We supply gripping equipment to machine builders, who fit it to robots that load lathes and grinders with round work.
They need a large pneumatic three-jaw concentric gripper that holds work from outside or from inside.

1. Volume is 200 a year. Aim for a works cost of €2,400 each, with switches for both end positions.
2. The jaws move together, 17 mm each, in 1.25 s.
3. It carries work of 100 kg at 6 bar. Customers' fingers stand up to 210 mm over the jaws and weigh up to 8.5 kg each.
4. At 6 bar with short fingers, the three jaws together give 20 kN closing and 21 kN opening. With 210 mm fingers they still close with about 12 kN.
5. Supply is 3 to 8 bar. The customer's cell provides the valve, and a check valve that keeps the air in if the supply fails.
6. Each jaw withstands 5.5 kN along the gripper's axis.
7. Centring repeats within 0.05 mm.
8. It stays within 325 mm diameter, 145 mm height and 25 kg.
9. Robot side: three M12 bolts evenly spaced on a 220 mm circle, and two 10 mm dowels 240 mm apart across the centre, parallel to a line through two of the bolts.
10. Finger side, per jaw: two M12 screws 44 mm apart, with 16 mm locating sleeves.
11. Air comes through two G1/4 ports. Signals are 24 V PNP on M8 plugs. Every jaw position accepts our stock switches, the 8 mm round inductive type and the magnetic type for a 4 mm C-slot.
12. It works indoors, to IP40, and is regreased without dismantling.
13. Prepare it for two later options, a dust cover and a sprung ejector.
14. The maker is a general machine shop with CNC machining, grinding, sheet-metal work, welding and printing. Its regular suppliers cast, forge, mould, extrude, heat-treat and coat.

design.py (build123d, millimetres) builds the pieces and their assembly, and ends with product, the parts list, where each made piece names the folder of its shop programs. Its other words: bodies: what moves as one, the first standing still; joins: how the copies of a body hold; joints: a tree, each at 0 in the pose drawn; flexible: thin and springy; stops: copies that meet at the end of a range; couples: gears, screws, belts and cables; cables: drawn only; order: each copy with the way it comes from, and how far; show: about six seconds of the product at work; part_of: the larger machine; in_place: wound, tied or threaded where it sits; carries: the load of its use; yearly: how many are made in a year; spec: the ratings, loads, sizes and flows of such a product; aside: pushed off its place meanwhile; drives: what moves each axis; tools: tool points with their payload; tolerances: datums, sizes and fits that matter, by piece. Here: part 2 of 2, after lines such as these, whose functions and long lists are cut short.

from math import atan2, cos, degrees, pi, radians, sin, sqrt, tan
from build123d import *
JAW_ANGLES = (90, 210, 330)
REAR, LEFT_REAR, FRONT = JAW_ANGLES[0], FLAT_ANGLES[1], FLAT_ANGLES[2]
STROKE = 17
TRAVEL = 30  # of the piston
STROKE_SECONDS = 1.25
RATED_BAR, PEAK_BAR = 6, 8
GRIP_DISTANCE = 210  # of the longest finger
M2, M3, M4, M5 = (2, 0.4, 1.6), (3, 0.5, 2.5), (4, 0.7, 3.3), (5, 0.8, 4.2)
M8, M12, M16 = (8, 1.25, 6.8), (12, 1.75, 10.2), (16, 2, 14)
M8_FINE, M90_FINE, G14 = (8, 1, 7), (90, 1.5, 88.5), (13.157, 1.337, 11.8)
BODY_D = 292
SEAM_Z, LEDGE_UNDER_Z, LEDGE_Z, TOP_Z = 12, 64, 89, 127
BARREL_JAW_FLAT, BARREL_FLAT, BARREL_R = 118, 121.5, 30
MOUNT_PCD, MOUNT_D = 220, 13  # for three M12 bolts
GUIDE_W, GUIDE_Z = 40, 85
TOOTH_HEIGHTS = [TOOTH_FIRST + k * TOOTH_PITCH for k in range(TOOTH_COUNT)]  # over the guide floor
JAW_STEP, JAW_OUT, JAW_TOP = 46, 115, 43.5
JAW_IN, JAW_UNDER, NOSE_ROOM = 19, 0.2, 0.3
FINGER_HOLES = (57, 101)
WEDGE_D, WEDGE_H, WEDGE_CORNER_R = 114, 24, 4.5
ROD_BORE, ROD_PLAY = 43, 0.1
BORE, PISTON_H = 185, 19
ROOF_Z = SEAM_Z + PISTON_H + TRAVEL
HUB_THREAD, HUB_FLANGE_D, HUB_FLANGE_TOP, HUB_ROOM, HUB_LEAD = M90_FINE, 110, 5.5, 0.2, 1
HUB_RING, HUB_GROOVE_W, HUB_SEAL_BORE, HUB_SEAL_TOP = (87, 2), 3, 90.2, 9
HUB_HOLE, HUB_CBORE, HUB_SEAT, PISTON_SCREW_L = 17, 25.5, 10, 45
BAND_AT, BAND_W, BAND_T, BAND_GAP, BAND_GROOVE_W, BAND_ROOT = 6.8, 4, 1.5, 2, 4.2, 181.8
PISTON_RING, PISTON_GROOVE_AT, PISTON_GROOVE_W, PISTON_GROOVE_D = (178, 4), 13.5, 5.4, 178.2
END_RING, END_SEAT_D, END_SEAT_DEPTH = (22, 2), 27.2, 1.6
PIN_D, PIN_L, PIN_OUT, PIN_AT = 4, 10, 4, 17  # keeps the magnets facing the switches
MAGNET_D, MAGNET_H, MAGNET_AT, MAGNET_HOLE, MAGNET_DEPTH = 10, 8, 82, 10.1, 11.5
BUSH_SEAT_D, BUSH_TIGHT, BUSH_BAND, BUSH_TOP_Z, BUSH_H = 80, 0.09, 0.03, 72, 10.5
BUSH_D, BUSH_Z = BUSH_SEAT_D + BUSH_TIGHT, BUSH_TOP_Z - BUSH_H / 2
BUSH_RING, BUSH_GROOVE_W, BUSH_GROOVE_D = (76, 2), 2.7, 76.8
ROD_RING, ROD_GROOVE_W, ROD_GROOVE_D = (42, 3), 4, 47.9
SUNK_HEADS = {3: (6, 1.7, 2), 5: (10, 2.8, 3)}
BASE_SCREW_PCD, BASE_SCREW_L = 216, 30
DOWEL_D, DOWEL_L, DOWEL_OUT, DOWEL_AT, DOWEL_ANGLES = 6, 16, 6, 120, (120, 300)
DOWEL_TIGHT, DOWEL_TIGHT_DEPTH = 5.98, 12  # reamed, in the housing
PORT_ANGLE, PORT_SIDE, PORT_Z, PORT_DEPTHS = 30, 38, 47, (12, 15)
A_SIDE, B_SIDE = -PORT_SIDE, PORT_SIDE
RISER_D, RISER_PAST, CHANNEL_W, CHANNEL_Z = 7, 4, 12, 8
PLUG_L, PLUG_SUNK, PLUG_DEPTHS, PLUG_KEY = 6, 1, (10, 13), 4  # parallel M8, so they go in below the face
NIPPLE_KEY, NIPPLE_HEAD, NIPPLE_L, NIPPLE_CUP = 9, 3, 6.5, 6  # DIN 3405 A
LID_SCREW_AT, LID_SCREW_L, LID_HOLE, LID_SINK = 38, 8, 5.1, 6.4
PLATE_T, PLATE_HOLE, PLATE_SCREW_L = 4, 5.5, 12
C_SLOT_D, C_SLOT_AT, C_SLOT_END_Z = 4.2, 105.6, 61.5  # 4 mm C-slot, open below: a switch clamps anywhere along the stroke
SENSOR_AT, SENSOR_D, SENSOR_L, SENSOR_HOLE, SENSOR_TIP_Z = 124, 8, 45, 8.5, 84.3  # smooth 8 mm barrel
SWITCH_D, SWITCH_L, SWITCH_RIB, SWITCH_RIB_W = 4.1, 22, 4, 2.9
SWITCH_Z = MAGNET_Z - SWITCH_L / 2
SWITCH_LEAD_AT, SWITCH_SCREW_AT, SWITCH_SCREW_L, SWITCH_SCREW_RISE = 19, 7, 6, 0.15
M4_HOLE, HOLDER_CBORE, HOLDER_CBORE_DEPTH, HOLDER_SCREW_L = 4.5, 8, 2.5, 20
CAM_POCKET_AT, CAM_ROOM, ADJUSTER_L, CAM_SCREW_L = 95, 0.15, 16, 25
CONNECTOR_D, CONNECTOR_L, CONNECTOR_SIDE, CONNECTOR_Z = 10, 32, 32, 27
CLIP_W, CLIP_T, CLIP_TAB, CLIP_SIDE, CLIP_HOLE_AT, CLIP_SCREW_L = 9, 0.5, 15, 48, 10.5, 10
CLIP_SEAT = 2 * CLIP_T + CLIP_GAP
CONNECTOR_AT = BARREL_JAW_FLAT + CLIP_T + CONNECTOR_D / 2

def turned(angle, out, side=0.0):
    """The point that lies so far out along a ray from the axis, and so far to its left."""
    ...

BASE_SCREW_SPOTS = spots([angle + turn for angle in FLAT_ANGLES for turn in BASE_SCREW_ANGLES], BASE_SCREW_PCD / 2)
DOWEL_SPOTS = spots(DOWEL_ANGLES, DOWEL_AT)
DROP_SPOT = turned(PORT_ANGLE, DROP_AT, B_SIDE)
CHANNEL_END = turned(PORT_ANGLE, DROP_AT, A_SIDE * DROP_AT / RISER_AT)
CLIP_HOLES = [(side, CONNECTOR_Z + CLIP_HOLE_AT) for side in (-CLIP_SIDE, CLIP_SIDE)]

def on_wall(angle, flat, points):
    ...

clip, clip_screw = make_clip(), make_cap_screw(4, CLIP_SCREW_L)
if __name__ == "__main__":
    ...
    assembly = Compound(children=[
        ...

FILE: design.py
        *[place * clip_screw for place in on_wall(REAR, BARREL_JAW_FLAT + CLIP_SEAT, CLIP_HOLES)],  # Clip screw
    ])


def copies(name, count, first=1):
    return [f"{name}-{k}" for k in range(first, first + count)]


def outward(angle):
    return [*turned(angle, 1), 0]


def male(thread, start, end):
    return [{"male": True, "d": thread[0], "pitch": thread[1], "from": [0, 0, -start], "to": [0, 0, -end]}]


def hub_thread(outside, start):
    return [{"male": outside, "d": HUB_THREAD[0], "pitch": HUB_THREAD[1], "from": [0, 0, start], "to": [0, 0, PISTON_H]}]


def sunk_screw(thread, length, grade, finish):
    d = thread[0]
    return {"bought": f"countersunk socket screw DIN 7991 M{d}x{length} {grade}", "material": "steel", "finish": finish,
            "threads": male(thread, SUNK_HEADS[d][1], length)}


def put(names, way, travel):
    return {"put": names, "from": way, "travel": travel}


def rear(out, side, z):
    return [*turned(REAR, out, side), z]


UP, DOWN = [0, 0, 1], [0, 0, -1]
JAWS = list(enumerate(JAW_ANGLES, 1))
PUSH, PULL = pi * BORE ** 2 / 40, pi * (BORE ** 2 - ROD_BORE ** 2) / 40  # newtons a bar, opening and closing
LEFTWARD, RIGHTWARD = outward(REAR + 90), outward(REAR - 90)
LEAD_BEND = 12
ANODISED = "#9c8d6e anodised aluminium"

product = {
    "name": "Pneumatic three-jaw centric gripper, 185 mm bore",
    "yearly": 200,
    "part_of": "industrial robot",
    "pieces": {
        "Housing": {"folder": "housing", "material": "aluminium 7075-T6", "finish": ANODISED},
        "Bottom cover": {"folder": "bottom_cover", "material": "aluminium 7075-T6", "finish": ANODISED},
        "Jaw": {"folder": "jaw", "material": "case-hardening steel 16MnCr5", "finish": "blackened steel"},
        "Wedge": {"folder": "wedge", "material": "case-hardening steel 16MnCr5", "finish": "steel"},
        "Piston": {"folder": "piston", "material": "aluminium 7075-T6", "finish": "anodised aluminium", "threads": hub_thread(False, HUB_SEAL_TOP)},
        # From bar that is sold quenched and tempered, about 30 HRC
        "Piston hub": {"folder": "piston_hub", "material": "alloy steel 42CrMo4", "finish": "zinc steel", "threads": hub_thread(True, HUB_FLANGE_TOP + HUB_GROOVE_W)},
        "Rod bush": {"folder": "rod_bush", "material": "phosphor bronze", "finish": "bronze"},
        "Centre cover": {"folder": "centre_cover", "material": "stainless steel 304", "finish": "stainless steel"},
        "Oblong plate": {"folder": "oblong_plate", "material": "stainless steel 304", "finish": "stainless steel"},
        "Gasket": {"folder": "gasket", "material": "rubber NBR", "finish": "black rubber"},
        "Switch cam": {"folder": "switch_cam", "material": "steel C45", "finish": "zinc steel"},
        "Sensor holder": {"folder": "sensor_holder", "material": "aluminium 7075-T6", "finish": "black anodised aluminium"},
        "Nameplate": {"folder": "nameplate", "material": "aluminium 5052-H32", "finish": "#24343a anodised aluminium"},
        # Every screw goes in with thread locker, of low strength where it sets or holds a switch.
        "Base screw": {"bought": f"ISO4762 M8x{BASE_SCREW_L}"},  # 25 Nm
        "Cam screw": {"bought": f"ISO4762 M4x{CAM_SCREW_L}"},
        "Holder screw": {"bought": f"ISO4762 M4x{HOLDER_SCREW_L}"},
        "Clip screw": {"bought": f"ISO4762 M4x{CLIP_SCREW_L}"},
        "Cam adjuster": {"bought": f"ISO4026 M4x{ADJUSTER_L}"},
        "Cover screw": sunk_screw(M3, LID_SCREW_L, "10.9", "#77787a steel"),
        "Plate screw": sunk_screw(M5, PLATE_SCREW_L, "10.9", "#77787a steel"),
        # 180 Nm give 54 to 82 kN of preload, against a pull of 20.3 kN at 8 bar
        "Piston screw": {"bought": f"low-head socket cap screw DIN 7984 M16x{PISTON_SCREW_L} 10.9", "material": "steel", "finish": "blackened steel",
                         "threads": male(M16, 0, PISTON_SCREW_L)},
        "Screw plug": {"bought": f"ISO4026 M8x{PLUG_L}"},  # with thread sealant
        # Any of the three threads takes purge air in place of its nipple
        "Grease nipple": {"bought": "flush grease nipple DIN 3405 A M8x1", "material": "steel", "finish": "zinc steel", "threads": male(M8_FINE, 0, NIPPLE_L)},
        "Dowel": {"bought": f"ISO2338 {DOWEL_D}x{DOWEL_L}"},
        "Piston pin": {"bought": f"ISO2338 {PIN_D}x{PIN_L}"},
        "Magnet": {"bought": f"MAGNET {MAGNET_D}x{MAGNET_H}"},
        "Piston seal": {"bought": "ORING {}x{}".format(*PISTON_RING), "material": "rubber NBR"},
        "Rod seal": {"bought": "ORING {}x{}".format(*ROD_RING), "material": "rubber NBR"},
        "Bush seal": {"bought": "ORING {}x{}".format(*BUSH_RING), "material": "rubber NBR"},
        "Hub seal": {"bought": "ORING {}x{}".format(*HUB_RING), "material": "rubber NBR"},
        "Rod end seal": {"bought": "ORING {}x{}".format(*END_RING), "material": "rubber NBR"},
        "Guide band": {"bought": f"PTFE piston guide band {BAND_W} x {BAND_T}, cut from the roll", "material": "PTFE", "finish": "brown plastic", "flexible": True},
        "Inductive sensor": {"bought": f"inductive proximity sensor, smooth barrel {SENSOR_D} x {SENSOR_L}, flush, PNP, 24 V 10 mA, range 2 mm", "finish": "stainless steel", "grams": 12},
        "Magnetic sensor": {"bought": "magnetic cylinder sensor for 4 mm C-slot, PNP, 24 V 10 mA", "finish": "black plastic", "grams": 2,
                            "threads": [{"male": False, "d": M2[0], "pitch": M2[1], "from": [SWITCH_RIB, 0, SWITCH_SCREW_AT], "to": [-SWITCH_D / 2, 0, SWITCH_SCREW_AT]}]},
        # The clamping screw and the moulded plugs come with the sensors, and are listed apart
        "Sensor screw": {"bought": f"ISO4026 M2x{SWITCH_SCREW_L}"},
        "Sensor plug": {"bought": "M8 cable plug, 3 pins, 60 V 3 A", "finish": "black plastic", "grams": 6},
        "Clip": {"bought": f"P-clip DIN 3016-1, {CONNECTOR_D} x {CLIP_W}", "material": "steel", "finish": "zinc steel"},
    },
    "bodies": {
        "housing": ["Housing-1"],
        "piston": ["Piston-1", "Piston hub-1", "Wedge-1", "Piston seal-1", "Hub seal-1", "Guide band-1", "Rod end seal-1", "Piston pin-1",
                   "Piston screw-1", *copies("Magnet", 3)],
        **{f"jaw {k}": [f"Jaw-{k}", f"Switch cam-{k}", f"Cam screw-{k}", f"Cam adjuster-{k}"] for k, _ in JAWS},
    },
    "joins": [
        *[[name, "Housing-1", "press"] for name in copies("Dowel", 2)],
        ["Rod bush-1", "Housing-1", "press"],
        ["Piston pin-1", "Piston hub-1", "press"],
        *[[name, "Piston-1", "glue"] for name in copies("Magnet", 3)],
        ["Nameplate-1", "Housing-1", "glue"],
        ["Inductive sensor-1", "Sensor holder-1", "clamp"],
        *[[f"Sensor plug-{k}", f"Clip-{k}", "clamp"] for k in (1, 2)],
    ],
    # Reamed, and masked in anodising: the m6 dowels sit 0.012 to 0.032 tight
    "tolerances": {"Housing": {"general": "ISO 2768-mK",
                               "features": [{"at": [*spot, SEAM_Z + DOWEL_TIGHT_DEPTH / 2], "size": "H7"} for spot in DOWEL_SPOTS]},
                   # The bush stays tight in its H7 seat up to 60 C
                   "Rod bush": {"general": "ISO 2768-mK",
                                "features": [{"at": [BUSH_D / 2, 0, way * (BUSH_H + BUSH_GROOVE_W) / 4], "size": [-BUSH_BAND, 0]} for way in (-1, 1)]}},
    "joints": [
        {"name": "piston", "type": "slide", "on": "housing", "moves": "piston", "at": [0, 0, BUSH_Z], "axis": UP, "range": [0, TRAVEL]},
        *[{"name": f"jaw {k}", "type": "slide", "on": "housing", "moves": f"jaw {k}", "axis": outward(angle), "range": [0, STROKE],
           "at": [*turned(angle, sum(FINGER_HOLES) / 2), GUIDE_Z + TOOTH_HEIGHTS[1]]} for k, angle in JAWS],
    ],
    "couples": [{"follows": f"jaw {k}", "drive": "piston", "ratio": STROKE / TRAVEL, "between": [f"Jaw-{k}", "Wedge-1"]} for k, _ in JAWS],
    "stops": [
        {"joint": "piston", "at": 0, "between": ["Piston-1", "Bottom cover-1"]},
        {"joint": "piston", "at": TRAVEL, "between": ["Piston-1", "Housing-1"]},
    ],
    # Rated by the weaker, closing stroke. The wedge does not lock itself: the air in the cylinder keeps the grip.
    "drives": [{"joint": "piston", "by": ["Housing-1", "Piston-1"], "rated": round(RATED_BAR * PULL),
                "peak": round(PEAK_BAR * PULL), "speed": TRAVEL / STROKE_SECONDS, "brake": False}],
    # The work is held on the axis by the user's fingers on all three jaws
    "tools": [{"on": "Jaw-1", "at": [0, 0, GUIDE_Z + JAW_TOP], "payload_kg": 100}],
    # Supply: air at 3 to 8 bar from the cell's 5/2 valve and double check valve to ports A and B; a stop leaves the gripping side filled.
    # Rail: 24 V DC, 20 mA, from the robot controller's fused input card, on pins 1 and 3 of each M8 plug; pin 4 is the PNP signal.
    # Inductive sensor-1 (jaws open): first lead, 3 x 0.14 mm2, to Sensor plug-1 and input 1.
    # Magnetic sensor-1 (jaws closed): second lead, 3 x 0.14 mm2, to Sensor plug-2 and input 2.
    "cables": [
        {"d": 3, "finish": "black rubber", "through": [
            ["housing", rear(SENSOR_AT, 0, SENSOR_TIP_Z - SENSOR_L), DOWN],
            ["housing", rear(CONNECTOR_AT, -LEAD_BEND, CONNECTOR_Z), RIGHTWARD],
            ["housing", rear(CONNECTOR_AT, -CONNECTOR_SIDE, CONNECTOR_Z), RIGHTWARD]]},
        {"d": 2.4, "finish": "black rubber", "through": [
            ["housing", rear(C_SLOT_AT + SWITCH_RIB, 0, SWITCH_Z + SWITCH_LEAD_AT), outward(REAR)],
            ["housing", rear(CONNECTOR_AT, LEAD_BEND, SWITCH_Z + SWITCH_LEAD_AT), LEFTWARD],
            ["housing", rear(CONNECTOR_AT, CONNECTOR_SIDE, CONNECTOR_Z), LEFTWARD]]},
    ],
    # Bores, seals, ribs, hooks and pads go together with PTFE grease, NLGI 2, free of molybdenum disulphide.
    "order": [
        {"put": ["Housing-1"]},
        put(["Screw plug-1", *copies("Grease nipple", 2)], outward(PORT_ANGLE), 30),
        put(["Grease nipple-3"], outward(LEFT_REAR), 30),
        put(copies("Dowel", 2), DOWN, 20),
        {"group": "rod bush", "steps": [{"put": ["Rod bush-1"]}, put(["Rod seal-1"], UP, 20), put(["Bush seal-1"], UP, 20)]},
        put(["@rod bush"], DOWN, 80),
        *[step for k, angle in JAWS for step in (
            {"group": f"jaw {k}", "steps": [
                {"put": [f"Jaw-{k}"]},
                put([f"Switch cam-{k}"], outward(angle), 30),
                put([f"Cam adjuster-{k}"], outward(angle), 30),
                put([f"Cam screw-{k}"], outward(angle), 40)]},
            put([f"@jaw {k}"], outward(angle), 135))],
        # With the jaws 29 to 35 mm out, the wedge is lowered between the chamber's flats until its heads rest on their shelves.
        # Each jaw in turn is pushed in until its slot's floor stops on the head. The wedge then sinks and draws all three home.
        {**put(["Wedge-1"], UP, 115), "aside": {f"{name}-{k}": [*turned(angle, WEDGE_D / 2 - JAW_IN), 0] for k, angle in JAWS
                                                for name in ("Jaw", "Switch cam", "Cam screw", "Cam adjuster")}},
        {"group": "piston", "steps": [
            {"put": ["Piston hub-1"]},
            put(["Piston pin-1"], UP, 20),
            put(["Hub seal-1"], UP, 20),
            put(["Piston-1"], UP, 30),  # screwed home with high-strength locker
            put(copies("Magnet", 3), DOWN, 20),
            put(["Rod end seal-1"], UP, 20),
            put(["Piston seal-1"], UP, 20),
            {"put": ["Guide band-1"], "in_place": "wound"}]},
        put(["@piston"], DOWN, 40),
        put(["Piston screw-1"], DOWN, 50),
        {"group": "bottom cover", "steps": [
            {"put": ["Bottom cover-1"]},
            put(copies("Screw plug", 2, 2), DOWN, 20),
            put(["Gasket-1"], UP, 20)]},
        put(["@bottom cover"], DOWN, 30),
        put(copies("Base screw", len(BASE_SCREW_SPOTS)), DOWN, 40),
        put(["Centre cover-1"], UP, 20),
        put(copies("Cover screw", 3), UP, 20),
        put(copies("Oblong plate", 3), UP, 20),
        put(copies("Plate screw", 6), UP, 20),
        put(["Nameplate-1"], outward(FRONT), 20),
        put(["Magnetic sensor-1"], DOWN, 40),
        put(["Sensor screw-1"], outward(REAR), 20),
        *[put([f"Sensor holder-{k}"], outward(angle), 30) for k, angle in JAWS],
        *[put([f"Holder screw-{2 * k - 1}"], outward(angle), 40) for k, angle in JAWS],
        {"put": ["Inductive sensor-1"], "path": [[0, 0, -35], rear(30, 0, 0)]},
        *[put([f"Holder screw-{2 * k}"], outward(angle), 40) for k, angle in JAWS],
        *[step for k, way in ((1, RIGHTWARD), (2, LEFTWARD)) for step in (
            {"group": f"plug {k}", "steps": [{"put": [f"Sensor plug-{k}"]}, put([f"Clip-{k}"], way, 25)]},
            put([f"@plug {k}"], outward(REAR), 30))],
        put(copies("Clip screw", 2), outward(REAR), 30),
    ],
    "show": [{"move": {"piston": to}, "seconds": STROKE_SECONDS} for to in (TRAVEL, 0, TRAVEL, 0)],
    "carries": [{"on": copies("Jaw", 3), "newtons": 2460}],  # a 100 kg workpiece and three 8.5 kg fingers, lifted at 1 g
    "spec": {
        "grams": 22000,
        "size": [BODY_D, None, GUIDE_Z + JAW_TOP],
        "volts": 24,
        "ip": 40,
        "mates": [["Housing-1", "G1/4"], ["Housing-1", f"PCD {MOUNT_PCD}"], *[[name, "M12"] for name in copies("Jaw", 3)]],
        "work": [{"drive": "piston", "by": "fluid", "out": "jaw 1", "travel": STROKE, "newtons": 6940, "rated": round(RATED_BAR * PUSH)}],
        "loads": [{"in": "Housing-1", "bar": PEAK_BAR}, {"on": "Jaw-1", "newtons": 5500, "way": DOWN},
                  {"on": "Jaw-1", "newtons": 6560, "way": outward(REAR), "at": rear(FINGER_HOLES[0], 0, GUIDE_Z + JAW_TOP + GRIP_DISTANCE)}],
        "flows": [  # 0.8 litres a stroke in 1.25 s
            {"of": "air", "bar": PEAK_BAR, "bore": 3, "in": [*turned(PORT_ANGLE, BARREL_FLAT - PORT_DEPTHS[0], A_SIDE), PORT_Z], "out": [*CHANNEL_END, (CHANNEL_Z + SEAM_Z) / 2]},
            {"of": "air", "bar": PEAK_BAR, "bore": 3, "in": [*turned(PORT_ANGLE, BARREL_FLAT - PORT_DEPTHS[0], B_SIDE), PORT_Z], "out": [*DROP_SPOT, ROOF_Z - TRAVEL / 2]},
        ],
    },
}
